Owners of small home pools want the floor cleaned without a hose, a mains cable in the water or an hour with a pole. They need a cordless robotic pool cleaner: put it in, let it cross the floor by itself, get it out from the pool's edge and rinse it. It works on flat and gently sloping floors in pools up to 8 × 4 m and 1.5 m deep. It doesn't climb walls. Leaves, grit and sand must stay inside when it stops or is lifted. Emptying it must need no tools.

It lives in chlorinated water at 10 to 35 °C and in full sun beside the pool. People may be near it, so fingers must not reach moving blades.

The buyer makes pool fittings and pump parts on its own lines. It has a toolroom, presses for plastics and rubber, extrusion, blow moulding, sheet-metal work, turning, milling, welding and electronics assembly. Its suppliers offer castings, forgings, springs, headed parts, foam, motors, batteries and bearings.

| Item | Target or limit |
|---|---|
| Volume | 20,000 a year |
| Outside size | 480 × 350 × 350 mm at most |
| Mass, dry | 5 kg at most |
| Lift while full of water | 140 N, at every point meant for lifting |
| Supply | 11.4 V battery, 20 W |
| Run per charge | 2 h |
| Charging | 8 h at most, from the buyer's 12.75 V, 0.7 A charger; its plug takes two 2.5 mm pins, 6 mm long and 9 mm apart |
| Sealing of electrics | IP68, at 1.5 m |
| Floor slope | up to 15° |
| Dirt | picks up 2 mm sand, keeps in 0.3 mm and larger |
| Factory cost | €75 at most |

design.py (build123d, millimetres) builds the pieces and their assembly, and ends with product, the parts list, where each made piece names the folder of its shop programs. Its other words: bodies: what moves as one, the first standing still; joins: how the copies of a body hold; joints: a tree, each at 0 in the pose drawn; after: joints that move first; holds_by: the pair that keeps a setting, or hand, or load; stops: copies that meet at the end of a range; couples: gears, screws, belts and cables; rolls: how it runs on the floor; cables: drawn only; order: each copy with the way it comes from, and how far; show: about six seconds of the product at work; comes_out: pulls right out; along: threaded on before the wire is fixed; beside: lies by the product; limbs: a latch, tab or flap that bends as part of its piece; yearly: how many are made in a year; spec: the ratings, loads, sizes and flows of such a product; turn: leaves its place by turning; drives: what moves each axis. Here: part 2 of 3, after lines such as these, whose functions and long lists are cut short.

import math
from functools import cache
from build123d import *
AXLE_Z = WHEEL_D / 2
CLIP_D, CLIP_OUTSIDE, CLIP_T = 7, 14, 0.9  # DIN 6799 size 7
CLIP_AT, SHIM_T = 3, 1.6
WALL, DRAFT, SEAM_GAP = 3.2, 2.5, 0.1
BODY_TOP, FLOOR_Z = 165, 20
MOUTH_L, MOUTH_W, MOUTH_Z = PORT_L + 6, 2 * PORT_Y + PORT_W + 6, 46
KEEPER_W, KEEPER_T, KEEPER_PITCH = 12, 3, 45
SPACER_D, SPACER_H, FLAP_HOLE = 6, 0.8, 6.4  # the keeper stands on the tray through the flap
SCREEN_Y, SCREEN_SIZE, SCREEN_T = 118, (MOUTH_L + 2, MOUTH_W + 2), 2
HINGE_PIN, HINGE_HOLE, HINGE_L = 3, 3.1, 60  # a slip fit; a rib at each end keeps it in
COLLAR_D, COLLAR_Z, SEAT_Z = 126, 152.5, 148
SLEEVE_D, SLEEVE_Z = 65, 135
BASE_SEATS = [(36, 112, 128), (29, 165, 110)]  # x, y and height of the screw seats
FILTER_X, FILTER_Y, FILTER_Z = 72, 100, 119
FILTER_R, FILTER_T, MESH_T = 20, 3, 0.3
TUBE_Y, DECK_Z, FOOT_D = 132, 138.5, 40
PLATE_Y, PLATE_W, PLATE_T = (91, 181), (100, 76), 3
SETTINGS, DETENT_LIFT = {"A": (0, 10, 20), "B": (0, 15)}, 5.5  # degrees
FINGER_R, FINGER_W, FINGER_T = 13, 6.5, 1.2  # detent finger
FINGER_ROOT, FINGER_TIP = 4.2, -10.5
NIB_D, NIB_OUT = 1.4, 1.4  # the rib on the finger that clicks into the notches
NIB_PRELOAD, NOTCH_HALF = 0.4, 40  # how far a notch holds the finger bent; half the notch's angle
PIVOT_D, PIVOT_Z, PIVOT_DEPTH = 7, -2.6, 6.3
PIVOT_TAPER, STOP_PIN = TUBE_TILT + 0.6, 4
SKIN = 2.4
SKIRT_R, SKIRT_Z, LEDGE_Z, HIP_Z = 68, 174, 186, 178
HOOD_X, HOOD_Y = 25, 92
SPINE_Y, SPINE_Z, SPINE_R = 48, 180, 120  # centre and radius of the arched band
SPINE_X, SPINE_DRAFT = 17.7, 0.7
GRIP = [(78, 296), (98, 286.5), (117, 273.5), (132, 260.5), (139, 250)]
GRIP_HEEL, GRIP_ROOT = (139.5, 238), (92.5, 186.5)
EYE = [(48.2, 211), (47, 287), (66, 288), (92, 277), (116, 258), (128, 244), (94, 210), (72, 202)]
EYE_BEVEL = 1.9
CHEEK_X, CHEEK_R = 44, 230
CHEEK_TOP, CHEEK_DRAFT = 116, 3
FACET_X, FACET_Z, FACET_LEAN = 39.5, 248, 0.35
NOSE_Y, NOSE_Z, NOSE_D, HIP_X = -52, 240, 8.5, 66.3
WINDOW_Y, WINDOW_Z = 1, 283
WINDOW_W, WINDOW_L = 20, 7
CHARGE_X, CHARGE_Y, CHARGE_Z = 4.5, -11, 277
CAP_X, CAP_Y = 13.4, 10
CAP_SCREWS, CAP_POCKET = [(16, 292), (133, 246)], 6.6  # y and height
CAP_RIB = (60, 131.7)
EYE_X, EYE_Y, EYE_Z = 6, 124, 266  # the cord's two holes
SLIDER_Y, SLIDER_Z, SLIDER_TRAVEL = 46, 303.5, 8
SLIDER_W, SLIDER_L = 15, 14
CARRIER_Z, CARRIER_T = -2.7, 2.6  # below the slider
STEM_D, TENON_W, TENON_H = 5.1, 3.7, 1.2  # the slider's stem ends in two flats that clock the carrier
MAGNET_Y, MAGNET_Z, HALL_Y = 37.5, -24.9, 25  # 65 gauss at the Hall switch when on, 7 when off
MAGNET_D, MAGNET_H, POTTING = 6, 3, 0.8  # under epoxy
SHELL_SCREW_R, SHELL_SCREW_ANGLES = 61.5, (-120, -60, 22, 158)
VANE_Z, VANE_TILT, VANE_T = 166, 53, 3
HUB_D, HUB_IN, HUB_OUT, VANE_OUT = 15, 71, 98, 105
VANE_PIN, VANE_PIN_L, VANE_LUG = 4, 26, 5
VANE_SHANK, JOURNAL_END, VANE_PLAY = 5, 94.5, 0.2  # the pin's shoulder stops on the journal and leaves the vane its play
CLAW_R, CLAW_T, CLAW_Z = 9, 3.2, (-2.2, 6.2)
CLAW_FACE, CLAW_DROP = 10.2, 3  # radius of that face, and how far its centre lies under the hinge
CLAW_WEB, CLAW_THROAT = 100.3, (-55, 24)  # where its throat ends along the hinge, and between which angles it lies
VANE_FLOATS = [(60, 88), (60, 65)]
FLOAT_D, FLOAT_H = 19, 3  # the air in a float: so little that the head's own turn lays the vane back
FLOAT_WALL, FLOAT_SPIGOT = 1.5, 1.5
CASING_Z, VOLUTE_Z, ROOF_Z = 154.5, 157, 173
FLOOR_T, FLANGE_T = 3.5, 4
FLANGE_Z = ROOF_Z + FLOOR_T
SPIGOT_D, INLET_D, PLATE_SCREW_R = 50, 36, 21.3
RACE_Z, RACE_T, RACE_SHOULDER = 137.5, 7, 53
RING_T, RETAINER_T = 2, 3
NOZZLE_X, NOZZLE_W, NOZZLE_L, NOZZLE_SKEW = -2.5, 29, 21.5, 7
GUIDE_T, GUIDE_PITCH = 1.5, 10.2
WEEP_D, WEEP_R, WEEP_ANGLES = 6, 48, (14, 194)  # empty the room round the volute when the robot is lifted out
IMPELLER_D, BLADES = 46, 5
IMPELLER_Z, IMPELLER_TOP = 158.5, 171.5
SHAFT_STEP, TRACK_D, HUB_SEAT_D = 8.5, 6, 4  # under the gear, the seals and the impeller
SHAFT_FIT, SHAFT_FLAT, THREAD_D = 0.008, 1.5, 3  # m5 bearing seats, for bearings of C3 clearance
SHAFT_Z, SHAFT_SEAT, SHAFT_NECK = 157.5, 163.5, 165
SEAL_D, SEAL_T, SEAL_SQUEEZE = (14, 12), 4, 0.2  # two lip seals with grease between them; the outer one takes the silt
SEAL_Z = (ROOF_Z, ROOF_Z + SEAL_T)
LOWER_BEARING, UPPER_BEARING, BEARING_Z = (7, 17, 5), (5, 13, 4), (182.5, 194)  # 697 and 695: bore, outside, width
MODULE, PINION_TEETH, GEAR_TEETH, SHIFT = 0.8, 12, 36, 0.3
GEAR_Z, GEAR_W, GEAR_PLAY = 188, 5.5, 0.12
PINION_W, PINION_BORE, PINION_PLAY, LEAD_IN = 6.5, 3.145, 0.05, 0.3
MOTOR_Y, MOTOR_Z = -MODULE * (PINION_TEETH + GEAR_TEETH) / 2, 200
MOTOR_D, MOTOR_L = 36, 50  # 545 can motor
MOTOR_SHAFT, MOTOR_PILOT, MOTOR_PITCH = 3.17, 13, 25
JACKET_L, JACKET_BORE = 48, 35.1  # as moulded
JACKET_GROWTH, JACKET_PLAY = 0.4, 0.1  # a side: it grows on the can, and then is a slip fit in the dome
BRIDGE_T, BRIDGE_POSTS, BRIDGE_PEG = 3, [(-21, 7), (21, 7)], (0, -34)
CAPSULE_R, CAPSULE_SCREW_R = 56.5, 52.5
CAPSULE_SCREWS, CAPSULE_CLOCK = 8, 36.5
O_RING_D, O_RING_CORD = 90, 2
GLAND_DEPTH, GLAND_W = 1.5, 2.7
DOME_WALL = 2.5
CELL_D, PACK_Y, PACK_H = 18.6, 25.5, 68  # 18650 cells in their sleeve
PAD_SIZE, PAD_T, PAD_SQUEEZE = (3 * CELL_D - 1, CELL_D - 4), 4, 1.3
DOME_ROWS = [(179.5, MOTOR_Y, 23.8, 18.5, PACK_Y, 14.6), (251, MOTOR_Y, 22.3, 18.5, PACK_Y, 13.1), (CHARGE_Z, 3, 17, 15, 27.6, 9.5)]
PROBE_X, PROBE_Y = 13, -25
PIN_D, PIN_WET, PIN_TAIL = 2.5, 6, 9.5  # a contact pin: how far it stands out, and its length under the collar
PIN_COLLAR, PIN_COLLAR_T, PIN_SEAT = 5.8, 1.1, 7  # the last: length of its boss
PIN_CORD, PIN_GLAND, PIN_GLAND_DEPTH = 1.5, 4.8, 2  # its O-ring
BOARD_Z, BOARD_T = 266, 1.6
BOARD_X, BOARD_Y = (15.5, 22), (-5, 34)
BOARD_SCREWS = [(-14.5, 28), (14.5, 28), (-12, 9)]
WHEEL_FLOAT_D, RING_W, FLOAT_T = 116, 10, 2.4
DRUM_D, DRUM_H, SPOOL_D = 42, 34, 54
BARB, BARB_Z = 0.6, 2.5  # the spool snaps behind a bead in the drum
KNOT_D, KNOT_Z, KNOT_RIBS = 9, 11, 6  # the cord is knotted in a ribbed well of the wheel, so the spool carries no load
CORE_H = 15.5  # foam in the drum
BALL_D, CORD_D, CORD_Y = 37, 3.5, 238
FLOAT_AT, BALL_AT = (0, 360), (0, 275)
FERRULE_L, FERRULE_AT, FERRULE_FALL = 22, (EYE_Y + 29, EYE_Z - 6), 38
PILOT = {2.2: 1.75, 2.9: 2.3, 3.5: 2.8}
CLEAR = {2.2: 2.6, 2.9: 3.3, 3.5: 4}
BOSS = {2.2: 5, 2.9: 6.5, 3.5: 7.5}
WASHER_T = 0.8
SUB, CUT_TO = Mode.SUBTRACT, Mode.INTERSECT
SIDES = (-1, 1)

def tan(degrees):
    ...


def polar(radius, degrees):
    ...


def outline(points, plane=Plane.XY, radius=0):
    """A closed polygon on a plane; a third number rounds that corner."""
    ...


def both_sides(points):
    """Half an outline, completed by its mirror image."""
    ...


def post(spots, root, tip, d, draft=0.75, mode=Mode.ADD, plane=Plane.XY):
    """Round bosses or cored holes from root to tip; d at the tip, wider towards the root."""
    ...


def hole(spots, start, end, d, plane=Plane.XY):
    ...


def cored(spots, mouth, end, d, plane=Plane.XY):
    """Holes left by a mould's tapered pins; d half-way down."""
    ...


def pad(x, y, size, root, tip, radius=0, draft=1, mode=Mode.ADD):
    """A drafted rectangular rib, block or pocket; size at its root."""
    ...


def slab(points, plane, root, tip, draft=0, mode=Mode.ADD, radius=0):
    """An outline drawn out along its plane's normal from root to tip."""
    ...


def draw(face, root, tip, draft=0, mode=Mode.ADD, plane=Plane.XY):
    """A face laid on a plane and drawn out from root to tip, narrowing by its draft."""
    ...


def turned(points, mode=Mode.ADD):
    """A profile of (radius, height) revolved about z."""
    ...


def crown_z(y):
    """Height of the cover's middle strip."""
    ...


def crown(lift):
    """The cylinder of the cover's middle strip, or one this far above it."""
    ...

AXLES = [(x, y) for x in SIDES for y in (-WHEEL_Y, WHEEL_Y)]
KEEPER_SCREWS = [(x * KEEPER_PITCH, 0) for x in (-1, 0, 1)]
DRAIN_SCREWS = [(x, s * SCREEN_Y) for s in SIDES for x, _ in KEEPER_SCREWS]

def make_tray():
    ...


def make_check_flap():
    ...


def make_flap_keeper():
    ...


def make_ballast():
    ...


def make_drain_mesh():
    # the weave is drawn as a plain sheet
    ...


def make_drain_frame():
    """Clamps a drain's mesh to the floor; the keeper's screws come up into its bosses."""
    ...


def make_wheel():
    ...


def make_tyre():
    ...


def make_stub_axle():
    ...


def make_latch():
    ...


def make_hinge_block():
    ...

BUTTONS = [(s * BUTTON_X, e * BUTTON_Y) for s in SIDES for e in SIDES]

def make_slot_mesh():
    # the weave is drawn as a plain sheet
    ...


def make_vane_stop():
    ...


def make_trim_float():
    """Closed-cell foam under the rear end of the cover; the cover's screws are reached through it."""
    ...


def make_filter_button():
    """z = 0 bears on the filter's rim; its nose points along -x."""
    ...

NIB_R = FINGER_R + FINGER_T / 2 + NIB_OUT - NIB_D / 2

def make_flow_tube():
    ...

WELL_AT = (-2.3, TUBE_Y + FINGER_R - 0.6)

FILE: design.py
def tube_base(settings):
    (y0, y1), (w0, w1) = PLATE_Y, PLATE_W
    with BuildPart() as base:
        slab(both_sides([(38, y0 + 14, 3), (40, y0, 2), (w0 / 2, y0, 2), (w1 / 2, y1, 9)]), Plane.XY, 100, 146, 0.6)
        add(crown(PLATE_T - 1), mode=CUT_TO)
        with BuildPart(mode=Mode.PRIVATE) as field:
            slab(both_sides([(43.5, y0 + 17, 2), (w1 / 2 - 4, y1 - 5, 6)]), Plane.XY, 100, 146, 0.6)
            add(crown(PLATE_T), mode=CUT_TO)
        add(field.part)
        # pedestal with its hollow outer gusset and two small ones
        post([(0, TUBE_Y)], 115, DECK_Z, FOOT_D, 4)
        with BuildPart(mode=Mode.PRIVATE) as gusset:
            slab(both_sides([(18, TUBE_Y + 10), (5.5, TUBE_Y + 42)]), Plane.XY, 112, DECK_Z, 1)
            slab(both_sides([(12.3, TUBE_Y + 16), (3.2, TUBE_Y + 39.5)]), Plane.XY, DECK_Z + 1, 111, 1, SUB)
            split(bisect_by=Plane((0, TUBE_Y + 18, DECK_Z - 0.5), z_dir=(0, -0.75, -1)))
        add(gusset.part)
        for s in SIDES:
            loft([outline([(s * 18, TUBE_Y - t), (s * x, TUBE_Y - t), (s * x, TUBE_Y + t), (s * 18, TUBE_Y + t)], Plane.XY.offset(z))
                  for x, t, z in ((28.5, 1.8, 129), (21, 1.5, DECK_Z - 0.3))])
        add(crown(0.1), mode=SUB)
        post([(0, TUBE_Y)], 115, DECK_Z - 2.5, FOOT_D - 5, 4, SUB)
        post([(0, TUBE_Y)], DECK_Z + 5, DECK_Z, FOOT_D + 1, 5, SUB)
        post([(0, TUBE_Y)], DECK_Z, DECK_Z + PIVOT_Z, PIVOT_D + 0.2, PIVOT_TAPER, SUB)
        with BuildPart(mode=Mode.PRIVATE) as well:  # takes the detent finger
            pad(WELL_AT[0], WELL_AT[1] + 2, (18.5, 16), DECK_Z - 1, DECK_Z + FINGER_TIP, 2)
            post([(0, TUBE_Y)], 115, DECK_Z, FOOT_D - 1.5, 0, CUT_TO)
            add(crown(0.1), mode=SUB)
        add(well.part)
        pad(*WELL_AT, (15, 8.4), DECK_Z, DECK_Z + FINGER_TIP + 2.2, 1, mode=SUB)
        for x, y, z in [(s * x, y, z) for s in SIDES for x, y, z in BASE_SEATS]:
            post([(x, y)], crown_z(y) + 1.4, z, BOSS[2.9])
            cored([(x, y)], z, z + 8, PILOT[2.9])
        # slots for finger and stop pin, a notch and a tick for each setting
        with BuildSketch(Plane.XY.offset(DECK_Z)):
            with Locations((0, TUBE_Y)):
                add(finger_slot(settings))
        extrude(amount=FINGER_TIP, mode=SUB)
        for angle in settings:
            at = Plane((0, TUBE_Y, 0)).rotated((0, 0, angle))
            with BuildPart(mode=Mode.PRIVATE) as tick:
                slab(both_sides([(0.5, -25.5), (0.5, -21.5)]), at, 130, 146)
                add(crown(PLATE_T - 1.5), mode=SUB)
            add(tick.part, mode=SUB)
    return base.part


def finger_slot(settings):
    inside, outside = FINGER_R - FINGER_T / 2 - NIB_OUT - 0.6, FINGER_R + FINGER_T / 2 + 0.25
    with BuildSketch() as slot:
        Circle(outside)
        Circle(inside, mode=SUB)
        ends = [Vector(s * (FINGER_W / 2 + 0.8), y).rotate(Axis.Z, a)
                for s, a, y in ((1, 0, 6), (1, 0, 20), (-1, settings[-1], 20), (-1, settings[-1], 6))]
        add(outline([(p.X, p.Y) for p in ends]), mode=CUT_TO)
        apex, half = NIB_R - NIB_PRELOAD + NIB_D / 2 / polar(1, NOTCH_HALF)[1], 2 * tan(NOTCH_HALF)
        for angle in settings:  # the nib rides out of a notch under about 5 N at the tube's mouth
            add(outline([(0, apex, 0.4), (-half, apex - 2), (half, apex - 2)]).rotate(Axis.Z, angle))
        SlotArc(CenterArc((0, 0), FINGER_R, 180, settings[-1], mode=Mode.PRIVATE), STOP_PIN + 1.15)
    return slot.sketch


def make_tube_base_a():
    return tube_base(SETTINGS["A"])


def make_tube_base_b():
    return tube_base(SETTINGS["B"])


# ================================================================ Head shell, handle and switch
SHELL_SCREWS = [polar(SHELL_SCREW_R, a) for a in SHELL_SCREW_ANGLES]
HIP_GROOVES = [(s * HIP_X, 0) for s in SIDES]
SPINE_AXIS = Axis((0, SPINE_Y, SPINE_Z), (1, 0, 0))


def head_plan(inset):
    """The skirt's circle drawn out into the hood over the nozzle."""
    with BuildSketch() as plan:
        with BuildLine():
            x, y = polar(SKIRT_R - inset, 32)
            ThreePointArc((x, y), (0, inset - SKIRT_R), (-x, y))
            for s in SIDES:
                ThreePointArc((s * x, y), (s * (37 - inset * 1.2), 64), (s * (HOOD_X - inset), HOOD_Y - inset))
            Line((HOOD_X - inset, HOOD_Y - inset), (inset - HOOD_X, HOOD_Y - inset))
        make_face()
    return plan.face()


@cache
def spine(inset):
    """The arched middle band of the head, which runs on round the handle."""
    r = SPINE_R - inset
    with BuildPart() as band:
        with BuildSketch(Plane.YZ):
            with BuildLine():
                y, z = polar(r, 178)
                crest = (SPINE_Y + polar(r, 85)[0], SPINE_Z + polar(r, 85)[1])
                nose = RadiusArc((SPINE_Y + y, SPINE_Z + z), crest, r)
                grip = Spline(crest, *[(u - inset * k / 5, v - inset * (1 - k / 9)) for k, (u, v) in enumerate(GRIP, 1)],
                              tangents=[nose % 1, (0.35, -1)])
                low = SKIRT_Z - inset
                if inset:
                    tail = [(GRIP[-1][0] - inset + 0.3, 230), (GRIP[-1][0] - inset + 1.5, low)]
                else:
                    tail = [GRIP_HEEL, GRIP_ROOT, (GRIP_ROOT[0] - 0.25, low)]
                Polyline(grip @ 1, *tail, (SPINE_Y + y - 0.35, low), nose @ 0)
            make_face()
        extrude(amount=20, both=True)
        for s in SIDES:
            split(bisect_by=Plane((s * (SPINE_X - inset), 0, SKIRT_Z), z_dir=(-s, 0, -tan(SPINE_DRAFT))))
        if not inset:
            fillet([e for e in band.edges() if e.geom_type != GeomType.LINE and abs(e.center().X) > 10], 2.2)
    return band.part


@cache
def cheeks(inset):
    """The faceted swelling on each side of the spine, which houses the capsule."""
    low = SKIRT_Z - inset
    with BuildPart() as body:
        with BuildSketch(mode=Mode.PRIVATE) as plan:
            with BuildLine():
                x, r = CHEEK_X - inset, CHEEK_R - inset
                at = lambda y: (x - r + math.sqrt(r * r - (45 - y) ** 2), y)
                front, rear = at(inset - 66), at(38 - inset)
                for s in SIDES:
                    ThreePointArc(*[(s * u, v) for u, v in (front, at(0), rear)])
                Line(front, (-front[0], front[1]))
                ThreePointArc(rear, (0, 48.5 - inset), (-rear[0], rear[1]))
            make_face()
        draw(plan.face(), low, 300, CHEEK_DRAFT)
        top = CHEEK_TOP - inset * 1.1
        revolve(outline(both_sides([(50, 0), (50, top - 16), (17, top)]), Plane((0, SPINE_Y, SPINE_Z), x_dir=(1, 0, 0), z_dir=(0, 1, 0))),
                SPINE_AXIS, mode=CUT_TO)
        for s in SIDES:
            split(bisect_by=Plane((s * (FACET_X - inset * 1.06), 0, FACET_Z), z_dir=(-s, 0, -FACET_LEAN)))
    return body.part


@cache
def skirt(inset):
    """The round skirt with its ledge and the arched hip on each side."""
    with BuildPart() as body:
        draw(head_plan(inset - inset * tan(6)), SKIRT_Z - inset, 218, 6)
        with BuildPart(mode=Mode.PRIVATE) as top:
            hips = [(70, 0), (70, 21 - inset * 1.1), (46, 32 - inset, 30), (20, 34.5 - inset)]
            revolve(outline(both_sides(hips), Plane((0, 0, HIP_Z), x_dir=(1, 0, 0), z_dir=(0, 1, 0))), Axis((0, 0, HIP_Z), (1, 0, 0)))
            slab([(-80, 130), (100, 130), (100, LEDGE_Z + 1 - inset), (70, LEDGE_Z + 7 - inset, 30), (20, LEDGE_Z + 7 - inset),
                  (0, LEDGE_Z - inset), (-80, LEDGE_Z - inset)], Plane.YZ, -75, 75)
        add(top.part, mode=CUT_TO)
    return body.part


@cache
def head_form(inset):
    with BuildPart() as form:
        add([skirt(inset), cheeks(inset), spine(inset)])
    return form.part


def eye_outline(grow):
    with BuildSketch() as opening:
        add(outline([(y, z, r) for (y, z), r in zip(EYE, (6, 7, 40, 70, 60, 6, 40, 25))]))
        if grow:
            offset(amount=grow)
    return opening.face()


@cache
def eye(grow):
    """The handle's opening, drafted to both sides."""
    with BuildPart() as opening:
        extrude(Plane.YZ * eye_outline(grow), 30, both=True, taper=-1)
    return opening.part


def eye_bevel(s):
    """Eases the edge of the handle's opening on one side of the spine."""
    lean = math.radians(SPINE_DRAFT)
    side = Plane((s * SPINE_X, 0, SKIRT_Z), x_dir=(0, 1, 0), z_dir=(math.cos(lean), 0, s * math.sin(lean)))
    with BuildPart() as bevel:
        loft([side.offset(s * out) * Pos(0, -SKIRT_Z) * eye_outline(EYE_BEVEL + out) for out in (0.1 - EYE_BEVEL, 0.1)], ruled=True)
    return bevel.part


def trough(grow):
    """The channel along the handle that the cap closes."""
    (front_y, front_z), (_, rear_z) = CAP_SCREWS
    with BuildPart() as channel:
        pad(0, (CAP_Y + 150) / 2, (2 * CAP_X + 1.2 + 2 * grow, 151 - CAP_Y + 2 * grow), 312, 244, 3, 0.6)
        floor = [(160, rear_z), (100, rear_z), (50, 281), (front_y + 4.1, 281), (front_y + 3.9, front_z), (0, front_z)]
        slab([(0, 200), (160, 200), *[(y - grow, z - grow) for y, z in floor]], Plane.YZ, -20, 20, mode=SUB)
    return channel.part


def rim_notches(grow):
    """The three drains in the skirt's rim."""
    with BuildPart() as notches:
        for angle in (-135, -90, -45):
            slab(both_sides([(3 + grow, SKIRT_Z - 1), (2.4 + grow, SKIRT_Z + 1.8 + grow)]),
                 Plane((0, 0, 0), x_dir=(*polar(1, angle + 90), 0), z_dir=(*polar(1, angle), 0)), 62, 75)
    return notches.part


def make_head_shell():
    (front_y, front_z), (rear_y, rear_z) = CAP_SCREWS
    with BuildPart() as lining:
        # what stands inside the skin: the webs for the cap's screws, the wells and the bosses
        slab([(45, 281), (100, rear_z - SKIN), (145, rear_z - SKIN), (145, 310), (45, 310)], Plane.YZ, -15, 15)
        slab([(4, front_z - SKIN), (front_y + 4, front_z - SKIN), (front_y + 4, 310), (4, 310)], Plane.YZ, -15, 15)
        post([(0, front_y)], front_z, front_z - 10, BOSS[2.9])
        post(SHELL_SCREWS, 215, SKIRT_Z, BOSS[2.9])
        pad(0, CHARGE_Y, (21, 13), CHARGE_Z + 15, CHARGE_Z + 0.4, 3)
        post([(0, NOSE_Y)], NOSE_Z + 22, NOSE_Z - 2, NOSE_D + 4)
        post(HIP_GROOVES, 210, LEDGE_Z + 1, 10.5)
    with BuildPart() as room:
        add(head_form(SKIN))
        add(lining.part, mode=SUB)
        add(trough(0))
        add(eye(SKIN) & Solid.make_box(2 * SPINE_X, 200, 400, Plane((-SPINE_X, 0, 0))), mode=SUB)
    with BuildPart() as shell:
        add(head_form(0))
        post(SHELL_SCREWS[:2], LEDGE_Z - 1, LEDGE_Z + 3.5, 7.5, 3)
        add(room.part, mode=SUB)
        add(eye(0), mode=SUB)
        for s in SIDES:
            add(eye_bevel(s), mode=SUB)
        cored(SHELL_SCREWS[:2], SKIRT_Z, SKIRT_Z + 13, PILOT[2.9])
        cored(SHELL_SCREWS[2:], SKIRT_Z, SKIRT_Z + 17, PILOT[2.9])
        cored([(0, front_y)], front_z, front_z - 8.2, PILOT[2.9])
        hole([(0, rear_y)], rear_z, rear_z - SKIN, CLEAR[2.9])
        # gauge window, keyed charging socket with its two guide grooves, nose pocket
        pad(0, WINDOW_Y, (WINDOW_W + 0.4, WINDOW_L + 0.4), WINDOW_Z + 13, WINDOW_Z, 3.2, 0.6, SUB)
        pad(-CHARGE_X, CHARGE_Y, (7.2, 8.4), CHARGE_Z + 15, CHARGE_Z - 1, 0.8, mode=SUB)
        pad(CHARGE_X, CHARGE_Y, (7.2, 8.4), CHARGE_Z + 15, CHARGE_Z - 1, 3.4, mode=SUB)
        for s in SIDES:
            pad(s * 1.9, CHARGE_Y - 7.5, (1.7, 8), 286, 279.3, mode=SUB)
            hole([(s * 41, -42)], LEDGE_Z + 1, LEDGE_Z - 4, 2)  # air vents
        post([(0, NOSE_Y)], NOSE_Z + 22, NOSE_Z, NOSE_D, 1, SUB)
        post(HIP_GROOVES, 208, LEDGE_Z + 3, 6.5, 1, SUB)
        add(rim_notches(0), mode=SUB)
    return shell.part


CAP_LINE = [(CAP_Y - 1, 290), (15, 301), (24, 306), (44, 308), (62, 305.5), (76, 299.5), (98, 288.5), (117, 275.5), (131, 263), (140, 247)]


@cache
def cap_form(inset):
    with BuildPart() as form:
        with BuildSketch(Plane.YZ):
            with BuildLine():
                top = Spline([(y + inset * (1 if k == 0 else -0.7 if k > 5 else 0.5 if k == 1 else 0),
                               z - inset * (0.4 if k == 0 else 0.8 if k > 5 else 1)) for k, (y, z) in enumerate(CAP_LINE)])
                Polyline(top @ 1, ((top @ 1).X - 8, 240 - inset), ((top @ 0).X + 14, 240 - inset), ((top @ 0).X + 8, (top @ 0).Y - 5),
                         top @ 0)
            make_face()
        extrude(amount=16, both=True)
        for s in SIDES:
            split(bisect_by=Plane((s * (CAP_X - inset), 40, 296), z_dir=(-s, -tan(0.4), -tan(0.6))))
        if not inset:
            fillet([e for e in form.edges() if e.length > 140], 2.5)
    return form.part


CAP_FOOT = [(0, 293), (12, 293), (40, 297), (62, 294), (80, 289), (98, 280.5), (117, 267.5), (127, 259), (133, 249), (145, 249)]
RECESS_AT, RECESS = (0, SLIDER_Y - SLIDER_TRAVEL / 2), (SLIDER_W + 0.8, SLIDER_L + SLIDER_TRAVEL + 0.2)


def make_handle_cap():
    recess, size = RECESS_AT, RECESS
    (y0, z0), (y1, z1) = CAP_SCREWS
    with BuildPart() as room:
        add(cap_form(2))
        pad(*recess, (size[0] + 4, size[1] + 4), 312, SLIDER_Z - 2, 2, mode=SUB)
        post([(0, y0)], 306, z0, CAP_POCKET + 3, mode=SUB)
        post([(0, y1)], 270, z1, BOSS[2.9] - 0.7, mode=SUB)
        pad(0, sum(CAP_RIB) / 2, (2.9, CAP_RIB[1] - CAP_RIB[0]), 306, z1, draft=0.6, mode=SUB)  # rib that carries the cord's pull
    with BuildPart() as cap:
        add(cap_form(0))
        slab([*CAP_FOOT, (145, 230), (0, 230)], Plane.YZ, -20, 20, mode=SUB)
        add(room.part, mode=SUB)
        post([(0, y0)], z0 + SKIN + 0.5, z0, CAP_POCKET + 0.6)
        post([(0, y0)], 310, z0 + SKIN, CAP_POCKET, mode=SUB)
        hole([(0, y0)], z0, z0 + SKIN, CLEAR[2.9])
        post([(0, y1)], z1 + 9.5, z1, BOSS[2.9] - 0.4)
        cored([(0, y1)], z1, z1 + 9, PILOT[2.9])
        pad(*recess, (size[0] + 0.2, size[1] + 0.2), 310, SLIDER_Z, 1.5, mode=SUB)
        with BuildSketch(Plane.XY.offset(SLIDER_Z)):
            with Locations(recess):
                SlotCenterToCenter(SLIDER_TRAVEL, 5.6, rotation=90)
        extrude(amount=-3, mode=SUB)
        for s in SIDES:
            hole([(s * EYE_X, EYE_Y)], 280, 255, CORD_D + 0.5)  # the cord's eye
    return cap.part


BACK_LINE = [(GRIP_ROOT[0] - 0.25, SKIRT_Z + 0.2), GRIP_ROOT, (GRIP_HEEL[0] - 3, GRIP_HEEL[1] - 3.3)]


def make_handle_back():
    """Closes the hollow strut under the handle."""
    foot, knee, top = BACK_LINE
    with BuildPart() as back:
        slab([*BACK_LINE, (top[0] - 0.1, top[1] + 3.4), (knee[0] - SKIN, knee[1] + 0.9), (foot[0] - SKIN, foot[1])], Plane.YZ, -SPINE_X,
             SPINE_X)
        for s in SIDES:
            split(bisect_by=Plane((s * (SPINE_X - SKIN - 0.04), 0, SKIRT_Z), z_dir=(-s, 0, -tan(SPINE_DRAFT))))
        y, z = CAP_SCREWS[1]
        pad(0, y + 3, (7, 13), z, z - 22, 3.2, 0.6, SUB)  # lets the driver reach the cap's rear screw
    return back.part


def make_gauge_window():
    with BuildPart() as window:
        pad(0, WINDOW_Y, (WINDOW_W, WINDOW_L), WINDOW_Z + 11, WINDOW_Z, 3.1, 0.6)
        add(Solid.make_cylinder(SPINE_R - 0.4, 40, Plane((-20, SPINE_Y, SPINE_Z), x_dir=(0, 0, -1), z_dir=(1, 0, 0))), mode=CUT_TO)
        pad(0, WINDOW_Y, (WINDOW_W - 4, WINDOW_L - 4), WINDOW_Z, WINDOW_Z + 4, 1, mode=SUB)
    return window.part

def make_slider():
    """z = 0 is the floor of its recess."""
    with BuildPart() as slider:
        slab([(-SLIDER_L / 2, 0.1), (SLIDER_L / 2, 0.1), (SLIDER_L / 2 - 0.2, 3), (-1.5, 3.4, 3), (-4.5, 6.2, 1),
              (0.3 - SLIDER_L / 2, 6.2, 1)], Plane.YZ, -SLIDER_W / 2, SLIDER_W / 2)
        pad(0, 0, (SLIDER_W, SLIDER_L + 0.2), 0, 7, 1.2, 1.5, CUT_TO)
        post([(0, 0)], 1, CARRIER_Z - TENON_H, STEM_D)
        for s in SIDES:
            pad(s * (TENON_W / 2 + 1), 0, (2, STEM_D + 1), CARRIER_Z - TENON_H, CARRIER_Z, draft=0, mode=SUB)
        hole([(0, 0)], CARRIER_Z - TENON_H, 2.3, PILOT[2.2])
    return slider.part


def make_magnet_carrier():
    reach = MAGNET_Y - SLIDER_Y
    with BuildPart() as carrier:
        pad(0, reach / 2, (11, 11 - reach), CARRIER_Z, CARRIER_Z - CARRIER_T, 5)
        post([(0, reach)], CARRIER_Z - 1.3, MAGNET_Z - POTTING, MAGNET_D + 2.8)
        post([(0, reach)], CARRIER_Z, MAGNET_Z + MAGNET_H + 2, 4.6, mode=SUB)
        cored([(0, reach)], MAGNET_Z - POTTING, MAGNET_Z + MAGNET_H, MAGNET_D + 0.15)
        pad(0, 0, (TENON_W + 0.1, STEM_D + 0.2), CARRIER_Z, CARRIER_Z - TENON_H, draft=0, mode=SUB)
        hole([(0, 0)], CARRIER_Z, CARRIER_Z - CARRIER_T, CLEAR[2.2])
    return carrier.part


# ================================================================ Vane: upright, hinge along x through the origin
def claw_throat(out):
    with BuildPart() as throat:
        section = [(-CLAW_WEB, 4.15), (-CLAW_WEB, CLAW_R + CLAW_T), (-out, CLAW_R + CLAW_T), (-out, 4.15)]
        revolve(outline(section).rotate(Axis.X, CLAW_THROAT[0]), Axis.X, CLAW_THROAT[1] - CLAW_THROAT[0])
        post([(0, -CLAW_DROP)], -out, -CLAW_WEB, 2 * CLAW_FACE, 0.6, CUT_TO, Plane.YZ)
    return throat.part


def make_vane():
    with BuildPart() as vane:
        blade = [(-VANE_OUT, -3), (-HUB_IN, -3), (-HUB_IN, 12), (-HUB_IN + 2.5, 39, 6), (-46, 51, 9), (-43.5, 103, 10),
                 (-VANE_OUT, 101, 42)]
        slab(blade, Plane.XZ, -VANE_T / 2, VANE_T / 2)
        r = HUB_D / 2
        hub = [(HUB_IN, 0), (HUB_IN, r + 0.4), (HUB_IN + 8, r + 0.3), (HUB_IN + 8.2, r - 0.6), (HUB_OUT - 0.5, r - 0.8), (HUB_OUT, 4.1),
               (VANE_OUT, 4), (VANE_OUT, 0)]
        revolve(outline([(-x, y) for x, y in hub]), Axis.X)
        with BuildPart():  # claw that hooks over a stop's lip while the vane is laid back
            low, high = CLAW_Z
            slab([(-VANE_OUT + 0.1, low), (-HUB_OUT - 0.3, low), (-HUB_OUT - 0.3, high), (-VANE_OUT + 0.1, high)], Plane.XZ, -1, -15, 0.75)
            post([(0, 0)], -HUB_OUT, -VANE_OUT, 2 * (CLAW_R + CLAW_T), 0, CUT_TO, Plane.YZ)
            add(claw_throat(VANE_OUT), mode=SUB)
        hole([(0, 0)], -HUB_IN, -VANE_OUT, VANE_SHANK + 0.3, Plane.YZ)
        post([(0, 0)], -HUB_IN, -HUB_OUT + 3, 8.2, 0.6, SUB, Plane.YZ)
        # sector in which the casing's lug limits the swing
        slab([(0, 0), *[polar(6.3, a) for a in (70, 93, 116, 139, 110 + VANE_TILT)]], Plane.YZ, -HUB_IN, -HUB_IN - VANE_LUG - 0.5, mode=SUB)
        for x, z in VANE_FLOATS:  # spigots on the back that locate the floats
            post([(-x, z)], 0, -VANE_T / 2 - FLOAT_SPIGOT, FLOAT_D - 0.2, plane=Plane.XZ)
            cored([(-x, z)], -VANE_T / 2 - FLOAT_SPIGOT, -VANE_T / 2, FLOAT_D - 2.6, Plane.XZ)
    return vane.part


def make_vane_float():
    """A cap that shuts in air when it is welded to the blade."""
    # drawn as welded, without the shear joint's 0.3 of interference that melts away
    r = FLOAT_D / 2
    with BuildPart() as cap:
        turned([(r, 0), (r + FLOAT_WALL, 0), (r + FLOAT_WALL - 0.2, FLOAT_H + FLOAT_WALL, 2), (0, FLOAT_H + FLOAT_WALL), (0, FLOAT_H),
                (r - 0.12, FLOAT_H, 0.6)])
    return cap.part


SHANK_L = VANE_OUT + VANE_PLAY - JOURNAL_END
VANE_PIN_PROFILE = [(0, -VANE_PIN_L), (VANE_PIN / 2 - 0.3, -VANE_PIN_L), (VANE_PIN / 2, 0.5 - VANE_PIN_L), (VANE_PIN / 2, -SHANK_L),
                    (VANE_SHANK / 2, -SHANK_L), (VANE_SHANK / 2, 0), (3.8, 0), (3.8, 1.15), (3.45, 1.5), (0, 1.5)]


def make_vane_pin():
    with BuildPart() as pin:
        turned(VANE_PIN_PROFILE)
    return pin.part


# ================================================================ Pump
CAPSULE_BOLTS = [polar(CAPSULE_SCREW_R, CAPSULE_CLOCK + 360 / CAPSULE_SCREWS * k) for k in range(CAPSULE_SCREWS)]
PLATE_SCREWS = [polar(PLATE_SCREW_R, 45 + 90 * k) for k in range(4)]
PLATE_Z = SLEEVE_Z - 0.5
NOZZLE_Y = HOOD_Y - 1.5


def in_nozzle(across, back):
    return NOZZLE_X + across - back * tan(NOZZLE_SKEW), NOZZLE_Y + 3 - back


def waterway(grow):
    """The volute, which opens clockwise into a skewed nozzle: the jet's moment turns the head."""
    with BuildSketch() as way:
        with BuildLine():
            spiral = Spline((4.9 + grow, 27.6 + 0.85 * grow), *[polar(28 + grow + 10 * k / 8, 80 - 33.5 * k) for k in range(1, 9)])
            left, right = -NOZZLE_W / 2 - grow, NOZZLE_W / 2 + grow
            nozzle = [in_nozzle(left, NOZZLE_L), in_nozzle(left, 0), in_nozzle(right, 0), in_nozzle(right, NOZZLE_L)]
            Polyline(spiral @ 1, (-27.3 - grow, 42.5), *nozzle, (4.2 + grow, 52), spiral @ 0)
        make_face()
    return way.face()


@cache
def casing_form(inset):
    with BuildPart() as form:
        draw(head_plan(1 + inset * 0.8), SKIRT_Z + inset, CASING_Z + inset, 11)
    return form.part


def make_pump_casing():
    with BuildPart() as casing:
        add(casing_form(0))
        draw(head_plan(0.5), SKIRT_Z, VANE_Z, 11)  # band round the top
        post([(0, VANE_Z)], -62, -HUB_IN + 0.3, HUB_D - 2.6, 1, plane=Plane.YZ)  # the vane's boss
        add(casing_form(VOLUTE_Z - CASING_Z), mode=SUB)
        # volute and bosses
        with BuildPart(mode=Mode.PRIVATE) as inside:
            loft([Pos(0, 0, CASING_Z) * waterway(2.4), Pos(0, 0, ROOF_Z) * waterway(2.1)], ruled=True)
            post(CAPSULE_BOLTS, CASING_Z, ROOF_Z, BOSS[2.9])
            post(SHELL_SCREWS, CASING_Z, SKIRT_Z, 10)
            add(casing_form(0.8), mode=CUT_TO)
        add(inside.part)
        loft([Pos(0, 0, VOLUTE_Z) * waterway(0), Pos(0, 0, SKIRT_Z + 1) * waterway(0.3)], ruled=True, mode=SUB)
        for s in SIDES:  # guides that aim the jet and keep fingers from the impeller
            sides = s * GUIDE_PITCH / 2 - GUIDE_T / 2 - 0.15, s * GUIDE_PITCH / 2 + GUIDE_T / 2 + 0.15
            guide = [in_nozzle(sides[0], NOZZLE_L + 3), in_nozzle(sides[0], 6.5), in_nozzle(sides[1], 6.5),
                     in_nozzle(sides[1], NOZZLE_L + 3)]
            slab(guide, Plane.XY, VOLUTE_Z - 0.5, ROOF_Z - 0.2, 0.55)
        cored(CAPSULE_BOLTS, ROOF_Z, ROOF_Z - 15, PILOT[2.9])
        post(SHELL_SCREWS, CASING_Z, SKIRT_Z - 2.5, 6.4, mode=SUB)
        hole(SHELL_SCREWS, SKIRT_Z, SKIRT_Z - 3, CLEAR[2.9])
        cored([polar(WEEP_R, a) for a in WEEP_ANGLES], CASING_Z, VOLUTE_Z, WEEP_D)
        # spigot that slides in the swivel bearing and rests on it, grit shield and inlet
        r, shoulder_r, race_top = SPIGOT_D / 2, RACE_SHOULDER / 2, RACE_Z + RACE_T
        turned([(r - 2.2, CASING_Z + 1), (r - 2, PLATE_Z), (r - 0.5, PLATE_Z), (r - 0.13, PLATE_Z + 1), (r - 0.03, race_top),
                (shoulder_r, race_top), (shoulder_r + 0.12, CASING_Z + 1)])
        shield, foot = SLEEVE_D / 2, SEAT_Z + RING_T + 0.6
        turned([(shield - 0.1, CASING_Z + 1), (shield, foot), (shield + 2, foot), (shield + 2.1, CASING_Z + 1)])
        post([(0, 0)], CASING_Z, VOLUTE_Z, INLET_D, 10, SUB)
        post(PLATE_SCREWS, CASING_Z + 1, PLATE_Z, BOSS[3.5] - 1.1, 0.6)
        cored(PLATE_SCREWS, PLATE_Z, CASING_Z, PILOT[3.5])
        # the vane's journal with its stop lug
        post([(0, VANE_Z)], -HUB_IN + 1, -JOURNAL_END, 7.8, 0.6, plane=Plane.YZ)
        slab([(0, VANE_Z), *[(polar(6, a)[0], VANE_Z + polar(6, a)[1]) for a in (70, 90, 110)]], Plane.YZ, -HUB_IN + 1, -HUB_IN - VANE_LUG)
        hole([(0, VANE_Z)], -HUB_OUT, VANE_PIN_L - VANE_OUT + 1, VANE_PIN - 0.04, Plane.YZ)
        cored([(0, VANE_Z)], -HUB_OUT + 15, -61, VANE_PIN - 0.4, Plane.YZ)
    return casing.part


def make_glide_ring():
    with BuildPart() as ring:
        bore, seat, foot = RACE_SHOULDER / 2 + 0.4, SLEEVE_D / 2 + 0.05, RACE_Z + RACE_T
        turned([(bore, SEAT_Z + RING_T), (seat + 4.1, SEAT_Z + RING_T), (seat + 4, SEAT_Z), (seat + 0.04, SEAT_Z), (seat, foot + 0.4),
                (seat - 0.4, foot), (seat - 2.1, foot), (seat - 2.2, SEAT_Z), (bore + 0.04, SEAT_Z)])
    return ring.part


def make_bottom_plate():
    with BuildPart() as plate:
        post([(0, 0)], PLATE_Z, PLATE_Z - RETAINER_T, SLEEVE_D + 8, 3)
        with BuildSketch(Plane.XY.offset(PLATE_Z)):
            Circle(INLET_D / 2)
            with GridLocations((INLET_D + 2) / 6, 0, 5, 1):  # gaps of 4.3 keep out a small child's finger
                Rectangle(2, INLET_D, mode=SUB)
        extrude(amount=-RETAINER_T, mode=SUB)
        pilot = SPIGOT_D / 2 + 0.1  # centres the plate on the spigot
        turned([(pilot, PLATE_Z), (pilot + 0.1, RACE_Z - 0.6), (pilot + 1.9, RACE_Z - 0.6), (pilot + 2, PLATE_Z)])
        hole(PLATE_SCREWS, PLATE_Z, PLATE_Z - RETAINER_T, CLEAR[3.5])
    return plate.part


PROBES = [(s * PROBE_X, PROBE_Y) for s in SIDES]
BRIDGE_Z = MOTOR_Z - BRIDGE_T


def pin_seats(spots, face, inward):
    """From the wet face: a well for a contact pin's collar, its O-ring's gland and the hole for its tail."""
    post(spots, face, face + inward * PIN_COLLAR_T, PIN_COLLAR + 0.2, mode=SUB)
    hole(spots, face, face + inward * (PIN_COLLAR_T + PIN_GLAND_DEPTH), PIN_GLAND)
    cored(spots, face + inward * PIN_SEAT, face, PIN_D + 0.1)


def make_capsule_floor():
    with BuildPart() as floor:
        with BuildSketch(Plane.XY.offset(ROOF_Z)):
            Circle(CAPSULE_R)
            add(outline([(-29.5, 42), (-19.5, NOZZLE_Y - 2.5), (18.5, NOZZLE_Y - 2.5), (8, 50)]))
        extrude(amount=FLOOR_T, taper=1.5)
        with BuildSketch(Plane.XY.offset(FLANGE_Z)):
            Circle((O_RING_D + O_RING_CORD + GLAND_W) / 2)
            Circle((O_RING_D + O_RING_CORD - GLAND_W) / 2, mode=SUB)
        extrude(amount=-GLAND_DEPTH, mode=SUB)
        _, outside, width = LOWER_BEARING
        top, web = BEARING_Z[0] + width, SEAL_Z[1] + SEAL_T
        post([(0, 0)], FLANGE_Z, top, outside + 4)
        hole([(0, 0)], top, BEARING_Z[0], outside - 0.03)
        post([(0, 0)], BEARING_Z[0], web + 1, outside - 3, 20, SUB)
        for z, d in zip(SEAL_Z, SEAL_D):
            cored([(0, 0)], z, z + SEAL_T, d)
            post([(0, 0)], z, z + 1, d, 20, SUB)
        hole([(0, 0)], web, top, TRACK_D + 3)
        post([(0, 0)], top, top - 1, outside - 0.03, 20, SUB)  # lead-in
        post(BRIDGE_POSTS, FLANGE_Z, BRIDGE_Z, BOSS[2.9] - 0.3, 0.6)
        cored(BRIDGE_POSTS, BRIDGE_Z, BRIDGE_Z - 18, PILOT[2.9])
        post([BRIDGE_PEG], FLANGE_Z, BRIDGE_Z, 4)
        post([BRIDGE_PEG], BRIDGE_Z, MOTOR_Z - 0.5, 2.5, 0)
        post(PROBES, FLANGE_Z, ROOF_Z + PIN_SEAT, 8)
        pin_seats(PROBES, ROOF_Z, 1)
        pegs = [(s * (CELL_D / 2 - 0.1), PACK_Y + e * 7.1) for s in SIDES for e in SIDES]  # between the cells
        post(pegs, FLANGE_Z, FLANGE_Z + 8, 4.3)
        hole(CAPSULE_BOLTS, ROOF_Z, FLANGE_Z, CLEAR[2.9])
    return floor.part


def dome_section(row, inset, z):
    """Three arcs, round the motor and the ends of the pack, and the lines that touch them."""
    _, front_y, front_r, x, rear_y, rear_r = row
    front, rear = Vector(0, front_y, z), Vector(x, rear_y, z)
    reach = rear - front
    angle = math.degrees(math.atan2(reach.Y, reach.X) - math.acos((front_r - rear_r) / reach.length))
    on = lambda centre, r, a: centre + Vector(*polar(r - inset, a))
    right = [on(front, front_r, angle), on(rear, rear_r, angle), on(rear, rear_r, 45 + angle / 2), on(rear, rear_r, 90)]
    left = [Vector(-p.X, p.Y, z) for p in right]
    return Face(Wire([Edge.make_three_point_arc(left[0], on(front, front_r, -90), right[0]), Edge.make_line(*right[:2]),
                      Edge.make_three_point_arc(*right[1:]),
                      Edge.make_line(right[3], left[3]), Edge.make_three_point_arc(*left[:0:-1]), Edge.make_line(left[1], left[0])]))


@cache
def dome_form(inset):
    foot, waist, roof = DOME_ROWS
    with BuildPart() as form:
        loft([dome_section(foot, inset, FLANGE_Z - inset), dome_section(waist, inset, waist[0] - inset * 0.4),
              dome_section(roof, inset * 0.6, roof[0] - inset)], ruled=True)
    return form.part


CHARGE_PINS = [(s * CHARGE_X, CHARGE_Y) for s in SIDES]
PAD_Z = FLANGE_Z + PACK_H


def make_capsule_dome():
    roof = DOME_ROWS[-1][0]
    with BuildPart() as room:
        add(dome_form(DOME_WALL))
        post(BOARD_SCREWS, roof, BOARD_Z + BOARD_T, BOSS[2.2], mode=SUB)
        post(CHARGE_PINS, roof, CHARGE_Z - PIN_SEAT, 8, mode=SUB)
        for s, e in [(s, e) for s in SIDES for e in (-1, 0, 1)]:  # ribs that bear on the pack's pad
            pad(s * 27.4, PACK_Y + e * 4, (10, 2.4), roof, PAD_Z + PAD_T - PAD_SQUEEZE, draft=0.6, mode=SUB)
    with BuildPart() as dome:
        add(dome_form(0))
        post([(0, 0)], FLANGE_Z, FLANGE_Z + FLANGE_T, 2 * CAPSULE_R - 0.2, 2)
        post(CHARGE_PINS, CHARGE_Z - 3, CHARGE_Z, 8.6)
        add(room.part, mode=SUB)
        pin_seats(CHARGE_PINS, CHARGE_Z, -1)
        cored(BOARD_SCREWS, BOARD_Z + BOARD_T, BOARD_Z + 8, PILOT[2.2])
        hole(CAPSULE_BOLTS, FLANGE_Z, FLANGE_Z + FLANGE_T, CLEAR[2.9])
    return dome.part


def make_motor_jacket():
    """Drawn as moulded. Stretched over the can, it fills the dome's taper without leaning the motor. z = 0 is the motor's face."""
    (_, _, foot_r, *_), (waist_z, _, waist_r, *_), _ = DOME_ROWS
    low, high = FLANGE_Z - DOME_WALL, waist_z - DOME_WALL * 0.4
    wall = lambda z: foot_r - DOME_WALL + (waist_r - foot_r) * (MOTOR_Z + z - low) / (high - low) - JACKET_GROWTH - JACKET_PLAY
    bore = JACKET_BORE / 2
    with BuildPart() as jacket:
        turned([(bore, 0), (wall(0), 0), (wall(JACKET_L - 2), JACKET_L - 2), (wall(JACKET_L) - 0.7, JACKET_L), (bore, JACKET_L)])
    return jacket.part


PIN_TIP = PIN_COLLAR_T + PIN_WET
PIN_PROFILE = [(0, -PIN_TAIL), (PIN_D / 2, -PIN_TAIL), (PIN_D / 2, 0), (PIN_COLLAR / 2, 0), (PIN_COLLAR / 2, PIN_COLLAR_T),
               (PIN_D / 2, PIN_COLLAR_T), (PIN_D / 2, PIN_TIP - 0.3), (PIN_D / 2 - 0.3, PIN_TIP), (0, PIN_TIP)]
PIN_THREAD = (-PIN_TAIL, -4.5)


def make_contact_pin():
    """A charge pin or water probe; z = 0 under its collar, the wet end up. Water and plug press the collar onto its seat."""
    with BuildPart() as pin:
        turned(PIN_PROFILE)
    return pin.part


MOTOR_SCREWS = [(s * MOTOR_PITCH / 2, MOTOR_Y) for s in SIDES]


def make_motor_bridge():
    with BuildPart() as bridge:
        slab(both_sides([(9, -38, 8), (18, -26, 6), (16, -6, 4), (25, 4, 3), (25.5, PACK_Y - 6)]), Plane.XY, BRIDGE_Z, MOTOR_Z, 1)
        # saddles that hold the cells off the gear
        post([(k * (CELL_D - 0.2), PACK_Y) for k in (-1, 0, 1)], MOTOR_Z, BRIDGE_Z, CELL_D + 0.2, 1, SUB)
        _, outside, width = UPPER_BEARING
        post([(0, 0)], BRIDGE_Z + 1, BEARING_Z[1], outside + 4.5)
        hole([(0, 0)], BEARING_Z[1], BEARING_Z[1] + width + 0.2, outside + 0.02)  # the upper bearing floats
        post([(0, 0)], BEARING_Z[1], BEARING_Z[1] + 0.4, outside + 0.02, 45, SUB)  # lead-in
        hole([(0, 0)], BEARING_Z[1], MOTOR_Z, 9)
        hole([(0, MOTOR_Y)], BRIDGE_Z, MOTOR_Z, MOTOR_PILOT + 0.1)
        hole(MOTOR_SCREWS + BRIDGE_POSTS, BRIDGE_Z, MOTOR_Z, CLEAR[2.9])
        hole([BRIDGE_PEG], BRIDGE_Z, MOTOR_Z, 2.7)
    return bridge.part


SHAFT_STEP_Z = (BEARING_Z[0] + LOWER_BEARING[2], BEARING_Z[1])
SHAFT_TOP = BEARING_Z[1] + UPPER_BEARING[2] - 0.2
TRACK_Z = (IMPELLER_TOP + WASHER_T, BEARING_Z[0] - 0.5)
FLAT_END = IMPELLER_TOP + 0.3  # inside the washer, so the hub is clamped between its two washers only
TRACK_LEAD = (0.25, 0.6)  # across and along: eases the seals' lips onto their track


def make_pump_shaft():
    lower, upper = [(bearing[0] + SHAFT_FIT) / 2 for bearing in (LOWER_BEARING, UPPER_BEARING)]
    thread, hub, track, step = THREAD_D / 2, HUB_SEAT_D / 2, TRACK_D / 2, SHAFT_STEP / 2
    with BuildPart() as shaft:
        turned([(0, SHAFT_Z), (thread - 0.4, SHAFT_Z), (thread, SHAFT_Z + 0.4), (thread, SHAFT_NECK), (hub - 0.3, SHAFT_NECK),
                (hub, SHAFT_NECK + 0.3), (hub, TRACK_Z[0]), (track - TRACK_LEAD[0], TRACK_Z[0]), (track, TRACK_Z[0] + TRACK_LEAD[1]),
                (track, TRACK_Z[1]), (lower, BEARING_Z[0]), (lower, SHAFT_STEP_Z[0]), (step, SHAFT_STEP_Z[0]),
                (step, SHAFT_STEP_Z[1] - 0.5), (step - 0.8, SHAFT_STEP_Z[1]), (upper, SHAFT_STEP_Z[1]), (upper, SHAFT_TOP - 0.3),
                (upper - 0.3, SHAFT_TOP), (0, SHAFT_TOP)])
        slab([(SHAFT_FLAT, SHAFT_NECK), (4, SHAFT_NECK), (4, FLAT_END), (SHAFT_FLAT, FLAT_END)], Plane.XZ, -4, 4, mode=SUB)
    return shaft.part


def make_impeller():
    r = IMPELLER_D / 2
    with BuildPart() as impeller:
        post([(0, 0)], IMPELLER_TOP, IMPELLER_TOP - 2.2, IMPELLER_D, 1)
        post([(0, 0)], IMPELLER_TOP - 1, SHAFT_SEAT, 9.5)
        with BuildSketch(Plane.XY.offset(IMPELLER_TOP - 2)):
            with BuildLine(mode=Mode.PRIVATE) as blade:
                ThreePointArc(polar(10, 0), polar(16, 32), polar(r - 1.3, 56))
            with PolarLocations(0, BLADES):
                add(SlotArc(blade.edge(), 2, mode=Mode.PRIVATE))
        extrude(amount=IMPELLER_Z - IMPELLER_TOP + 2, taper=0.75)
        with BuildSketch(Plane.XY.offset(IMPELLER_TOP)):
            Circle(HUB_SEAT_D / 2 + 0.04)
            with Locations((SHAFT_FLAT + 1.04, 0)):
                Rectangle(2, HUB_SEAT_D, mode=SUB)
        extrude(amount=SHAFT_SEAT - IMPELLER_TOP, mode=SUB)
    return impeller.part


def teeth(count, shift, backlash):
    """Outline of a 20 degree involute spur gear, a tooth on +x."""
    pitch = MODULE * count / 2
    base, root, tip = pitch * math.cos(math.radians(20)), pitch + MODULE * (shift - 1.25), pitch + MODULE * (shift + 1)
    involute = lambda r: math.degrees(math.sqrt(max(r / base, 1) ** 2 - 1) - math.acos(min(base / r, 1)))
    half = math.degrees((MODULE * (math.pi / 2 + 2 * shift * tan(20)) - backlash) / (2 * pitch)) + involute(pitch)
    start = max(base, root)
    radii = (start, (start + tip) / 2, tip)
    with BuildSketch() as gear:
        with BuildLine():
            for k in range(count):
                a, feet = 360 / count * k, half - involute(start)
                for s in SIDES:
                    ThreePointArc(*[polar(r, a + s * (half - involute(r))) for r in radii])
                    if root < start:
                        Line(polar(root, a + s * feet), polar(start, a + s * feet))
                Line(*[polar(tip, a + s * (half - involute(tip))) for s in SIDES])
                Line(polar(root, a + feet), polar(root, a + 360 / count - feet))
        make_face()
    return gear.sketch


def make_gear():
    with BuildPart() as gear:
        extrude(teeth(GEAR_TEETH, -SHIFT, GEAR_PLAY), GEAR_W)
        for face, way in ((0, 1), (GEAR_W, -1)):
            turned([(7, face), (7.1, face + way * 1.5), (10.6, face + way * 1.5), (10.7, face)], SUB)
        hole([(0, 0)], 0, GEAR_W, SHAFT_STEP - 0.06)
    return gear.part


def make_pinion():
    with BuildPart() as pinion:
        extrude(teeth(PINION_TEETH, SHIFT, PINION_PLAY), PINION_W)
        hole([(0, 0)], 0, PINION_W, PINION_BORE)
        post([(0, 0)], PINION_W, PINION_W - LEAD_IN, PINION_BORE, 45, SUB)
    return pinion.part


BOARD_EDGE = both_sides([(BOARD_X[0], BOARD_Y[0]), (BOARD_X[1], BOARD_Y[1] - 6), (BOARD_X[1] - 5, BOARD_Y[1])])


def make_board():
    with BuildPart() as board:
        slab(BOARD_EDGE, Plane.XY, 0, BOARD_T)
        hole(BOARD_SCREWS, 0, BOARD_T, 2.5)
    return board.part


def make_pack_pad():
    with BuildPart() as foam:
        with BuildSketch():
            SlotOverall(*PAD_SIZE)
        extrude(amount=PAD_T)
    return foam.part


# ================================================================ Retrieval float
def make_float_wheel():
    r, w, bore = (WHEEL_FLOAT_D - RING_W) / 2, RING_W / 2, DRUM_D / 2 - 2
    with BuildPart() as wheel:
        turned([(r - w, 0), (r - w + 0.2, 9, 4.5), (r + w - 0.2, 9, 4.5), (r + w, 0), (r + w - 2, 0), (r + w - 2.15, 7, 2.5),
                (r - w + 2.15, 7, 2.5), (r - w + 2, 0)])
        turned([(0, 0), (DRUM_D / 2 + 5, 0), (DRUM_D / 2 + 5, FLOAT_T), (DRUM_D / 2 + 0.4, FLOAT_T), (DRUM_D / 2, DRUM_H), (bore, DRUM_H),
                (bore - BARB, DRUM_H - 1.5), (bore - BARB, DRUM_H - BARB_Z), (bore, DRUM_H - BARB_Z - BARB), (bore - 0.3, FLOAT_T),
                (0, FLOAT_T)])
        post([(0, 0)], FLOAT_T, KNOT_Z, KNOT_D + 4.4)  # the knot's well and its ribs
        for k in range(KNOT_RIBS):
            slab([(5, -0.9), (bore + 0.5, -0.9), (bore + 0.5, 0.9), (5, 0.9)], Plane.XY.rotated((0, 0, 360 / KNOT_RIBS * k)), FLOAT_T,
                 KNOT_Z - 0.3, 0.6)
        post([(0, 0)], 0, KNOT_Z - 3, KNOT_D, 1, SUB)
        hole([(0, 0)], 0, KNOT_Z, CORD_D + 0.5)
        for k in range(3):
            spoke = [(DRUM_D / 2 - 1, -15), (38, -5, 20), (r - w + 1, -7), (r - w + 1, 7), (38, 5, 20), (DRUM_D / 2 - 1, 15)]
            slab(spoke, Plane.XY.rotated((0, 0, 90 + 120 * k)), 0, 3.2, 2)
        for k in range(6):  # slits that let the drum spring over the spool
            slab(both_sides([(1, DRUM_H + 1), (0.8, DRUM_H - 11)]),
                 Plane((0, 0, 0), x_dir=(*polar(1, 60 * k + 90), 0), z_dir=(*polar(1, 60 * k), 0)), 15, 25, mode=SUB)
    return wheel.part


def make_float_spool():
    bore = DRUM_D / 2 - 2
    neck = bore - BARB - 0.05
    with BuildPart() as spool:
        turned([(CORD_D / 2 + 0.3, FLOAT_T), (SPOOL_D / 2 - 0.2, FLOAT_T, 1), (SPOOL_D / 2, 0), (neck, 0), (neck, -BARB_Z - 0.05),
                (bore - 0.05, -BARB_Z - BARB - 0.05), (bore - 0.07, -BARB_Z - 1.3), (neck - 0.3, -7), (neck - 1.8, -7), (neck - 1.9, 0),
                (CORD_D / 2 + 0.3, 0)])
        turned([(21, FLOAT_T), (21.4, FLOAT_T - 0.5), (22.4, FLOAT_T - 0.5), (22.8, FLOAT_T)], SUB)
        with BuildSketch(Plane.XY.offset(FLOAT_T)):  # four windows
            Circle(14)
            Circle(7, mode=SUB)
            with PolarLocations(10, 4):
                Rectangle(12, 4, mode=SUB)
        extrude(amount=-FLOAT_T, taper=1, mode=SUB)
    return spool.part


def make_cord_ferrule():
    """Covers the knot that closes the cord's loop through the handle."""
    with BuildPart() as ferrule:
        turned([(CORD_D + 0.2, 0), (7, 0, 1), (6.9, 3, 1), (5.4, 3), (4.6, FERRULE_L, 1), (CORD_D / 2 + 0.6, FERRULE_L)])
    return ferrule.part


def make_float_core():
    with BuildPart() as core:
        Cylinder(DRUM_D / 2 - 2.6, CORE_H, align=(Align.CENTER, Align.CENTER, Align.MIN))
        hole([(0, 0)], 0, CORE_H, CORD_D + 1)
    return core.part


def make_float_ball():
    with BuildPart() as ball:
        Sphere(BALL_D / 2)
        hole([(0, 0)], -BALL_D / 2, BALL_D / 2, CORD_D + 0.5)
    return ball.part


# ================================================================ Bought parts
def ring(bore, outside, height):
    with BuildPart() as part:
        turned([(bore / 2, 0), (outside / 2, 0), (outside / 2, height), (bore / 2, height)])
    return part.part


def make_screw(d, length, point=True):
    """Pan head with a cross recess; the shank points down from the bearing face."""
    head, high, tip = 0.95 * d, 0.8 * d, 0.8 * d if point else 0.12 * d
    with BuildPart() as screw:
        turned([(0, high), (0.6 * d, high), (head, 0.45 * d), (head, 0), (d / 2, 0), (d / 2, tip - length),
                (d * (0.1 if point else 0.38), -length), (0, -length)])
        for size in ((d, 0.2 * d), (0.2 * d, d)):
            pad(0, 0, size, high, 0.35 * d, draft=0, mode=SUB)
    return screw.part


def make_e_clip():
    with BuildPart() as clip:
        add(ring(CLIP_D, CLIP_OUTSIDE, CLIP_T))
        slab([(0, -2.9), (8, -2.9), (8, 2.9), (0, 2.9)], Plane.XY, 0, CLIP_T, mode=SUB)
    return clip.part


def make_rod(d, length):
    with BuildPart() as rod:
        Cylinder(d / 2, length, align=(Align.CENTER, Align.CENTER, Align.MIN))
        chamfer(rod.edges().filter_by(GeomType.CIRCLE), 0.2)
    return rod.part


def make_nut(d, flats, height, collar=0):
    with BuildPart() as nut:
        with BuildSketch():
            RegularPolygon(flats / 2, 6, major_radius=False)
        extrude(amount=height)
        if collar:
            post([(0, 0)], height, height + collar, 0.8 * flats, 15)
        hole([(0, 0)], 0, height + collar, d)
    return nut.part


def make_o_ring(bore, cord):
    with BuildPart() as o_ring:
        Torus((bore + cord) / 2, cord / 2)
    return o_ring.part


def bearing_rings(bore, outside, width):
    """The inner ring, and the outer one with its balls."""
    split_d = round(bore + 0.32 * (outside - bore), 1)
    return ring(bore, split_d, width), ring(split_d + 0.1, outside, width)


def make_motor_can():
    """z = 0 is the mounting face; the shaft points down."""
    with BuildPart() as can:
        turned([(0, -4.5), (MOTOR_PILOT / 2, -4.5), (MOTOR_PILOT / 2, 0), (MOTOR_D / 2, 0, 1), (MOTOR_D / 2, MOTOR_L, 1),
                (MOTOR_PILOT / 2, MOTOR_L), (MOTOR_PILOT / 2, MOTOR_L + 4), (0, MOTOR_L + 4)])
        hole([(0, 0)], -4.5, MOTOR_L, MOTOR_SHAFT + 0.06)
        turned([(0, 6), (12, 6), (12, 38), (0, 38)], SUB)
        hole([(s * MOTOR_PITCH / 2, 0) for s in SIDES], 0, 5, 3)
        for s in SIDES:
            pad(s * 12, 4, (0.6, 4), MOTOR_L, MOTOR_L + 5, draft=0)
    return can.part


def make_motor_rotor():
    with BuildPart() as rotor:
        r = MOTOR_SHAFT / 2
        turned([(0, -14), (r, -14), (r, 6.1), (11.5, 6.1), (11.5, 37.9), (r, 37.9), (r, MOTOR_L - 1), (0, MOTOR_L - 1)])
    return rotor.part


def make_battery_pack():
    with BuildPart() as pack:
        with BuildSketch():
            with GridLocations(CELL_D - 0.2, 0, 3, 1):
                Circle(CELL_D / 2)
            Rectangle(2 * CELL_D, 9)
        extrude(amount=PACK_H)
    return pack.part


# ================================================================ Assembly
UP = Rot(180, 0, 0)  # a screw driven from below
WHEEL_PLACES = [Pos(0, y, AXLE_Z) * Rot(0, 0, 90 - 90 * s) * Rot(0, 90, 0) * Rot(0, 0, 180) for s, y in AXLES]
HALF_TURNS = [Rot(0, 0, 180), Rot(0, 0, 0)]  # left, right
ENDS = [Rot(0, 0, 0), Rot(0, 0, 180)]  # A at the rear, B at the front
VANE_PLACE = Pos(0, 0, VANE_Z) * Rot(-VANE_TILT, 0, 0)
SLIDER_PLACE = Pos(0, SLIDER_Y, SLIDER_Z)
FLOAT_PLACE = Pos(*FLOAT_AT, 0)
DRAIN_PLACES = [Pos(0, s * SCREEN_Y, FLOOR_Z) for s in SIDES]
FLAP_PLACES = [Pos(0, 0, MOUTH_Z), *[at * UP for at in DRAIN_PLACES]]
BUTTON_PLACES = [Pos(x, y, FILTER_Z) * HALF_TURNS[x > 0] for x, y in BUTTONS]
PROBE_PLACES = [Pos(x, y, ROOF_Z + PIN_COLLAR_T) * UP for x, y in PROBES]
CHARGE_PLACES = [Pos(x, y, CHARGE_Z - PIN_COLLAR_T) for x, y in CHARGE_PINS]

if __name__ == "__main__":
    wheel, tyre, axle, clip, shim = make_wheel(), make_tyre(), make_stub_axle(), make_e_clip(), ring(8.4, 16, SHIM_T)
    latch, block, hinge_pin, ballast = make_latch(), make_hinge_block(), make_rod(HINGE_PIN, HINGE_L), make_ballast()
    stop, tube, contact, plug, washer = make_vane_stop(), make_flow_tube(), make_contact_pin(), make_vane_float(), ring(3.2, 12, WASHER_T)
    small, short, middle, long = make_screw(2.2, 6.5), make_screw(2.9, 9.5), make_screw(2.9, 13), make_screw(2.9, 16)
    heavy, bolt, trim = make_screw(3.5, 13), make_screw(3.5, 19), make_trim_float()
    pivot_screw, motor_screw, slot_mesh = make_screw(2.9, 6.5), make_screw(3, 6, False), make_slot_mesh()
    flap, keeper, drain_mesh, drain_frame = make_check_flap(), make_flap_keeper(), make_drain_mesh(), make_drain_frame()
    button, (wet_seal, dry_seal) = make_filter_button(), [ring(TRACK_D, d + SEAL_SQUEEZE, SEAL_T) for d in SEAL_D]
    pin_ring, pin_nut = make_o_ring(PIN_D, PIN_CORD), make_nut(PIN_D, 5, 2)
    (lower_inner, lower_outer), (upper_inner, upper_outer) = bearing_rings(*LOWER_BEARING), bearing_rings(*UPPER_BEARING)
    swivel_inner, swivel_outer = bearing_rings(SPIGOT_D, SLEEVE_D, RACE_T)
    assembly = Compound(children=[
        make_tray(),  # Tray-1
        *[at * flap for at in FLAP_PLACES],  # Check flap
        *[at * Pos(0, 0, SPACER_H) * keeper for at in FLAP_PLACES],  # Flap keeper
        *[Pos(x, y, MOUTH_Z + SPACER_H + KEEPER_T) * middle for x, y in KEEPER_SCREWS],  # Keeper screw
        *[at * Pos(0, 0, WALL) * drain_mesh for at in DRAIN_PLACES],  # Drain mesh
        *[at * Pos(0, 0, WALL + MESH_T) * drain_frame for at in DRAIN_PLACES],  # Drain frame
        *[Pos(x, y, FLOOR_Z - SPACER_H - KEEPER_T) * UP * long for x, y in DRAIN_SCREWS],  # Drain screw
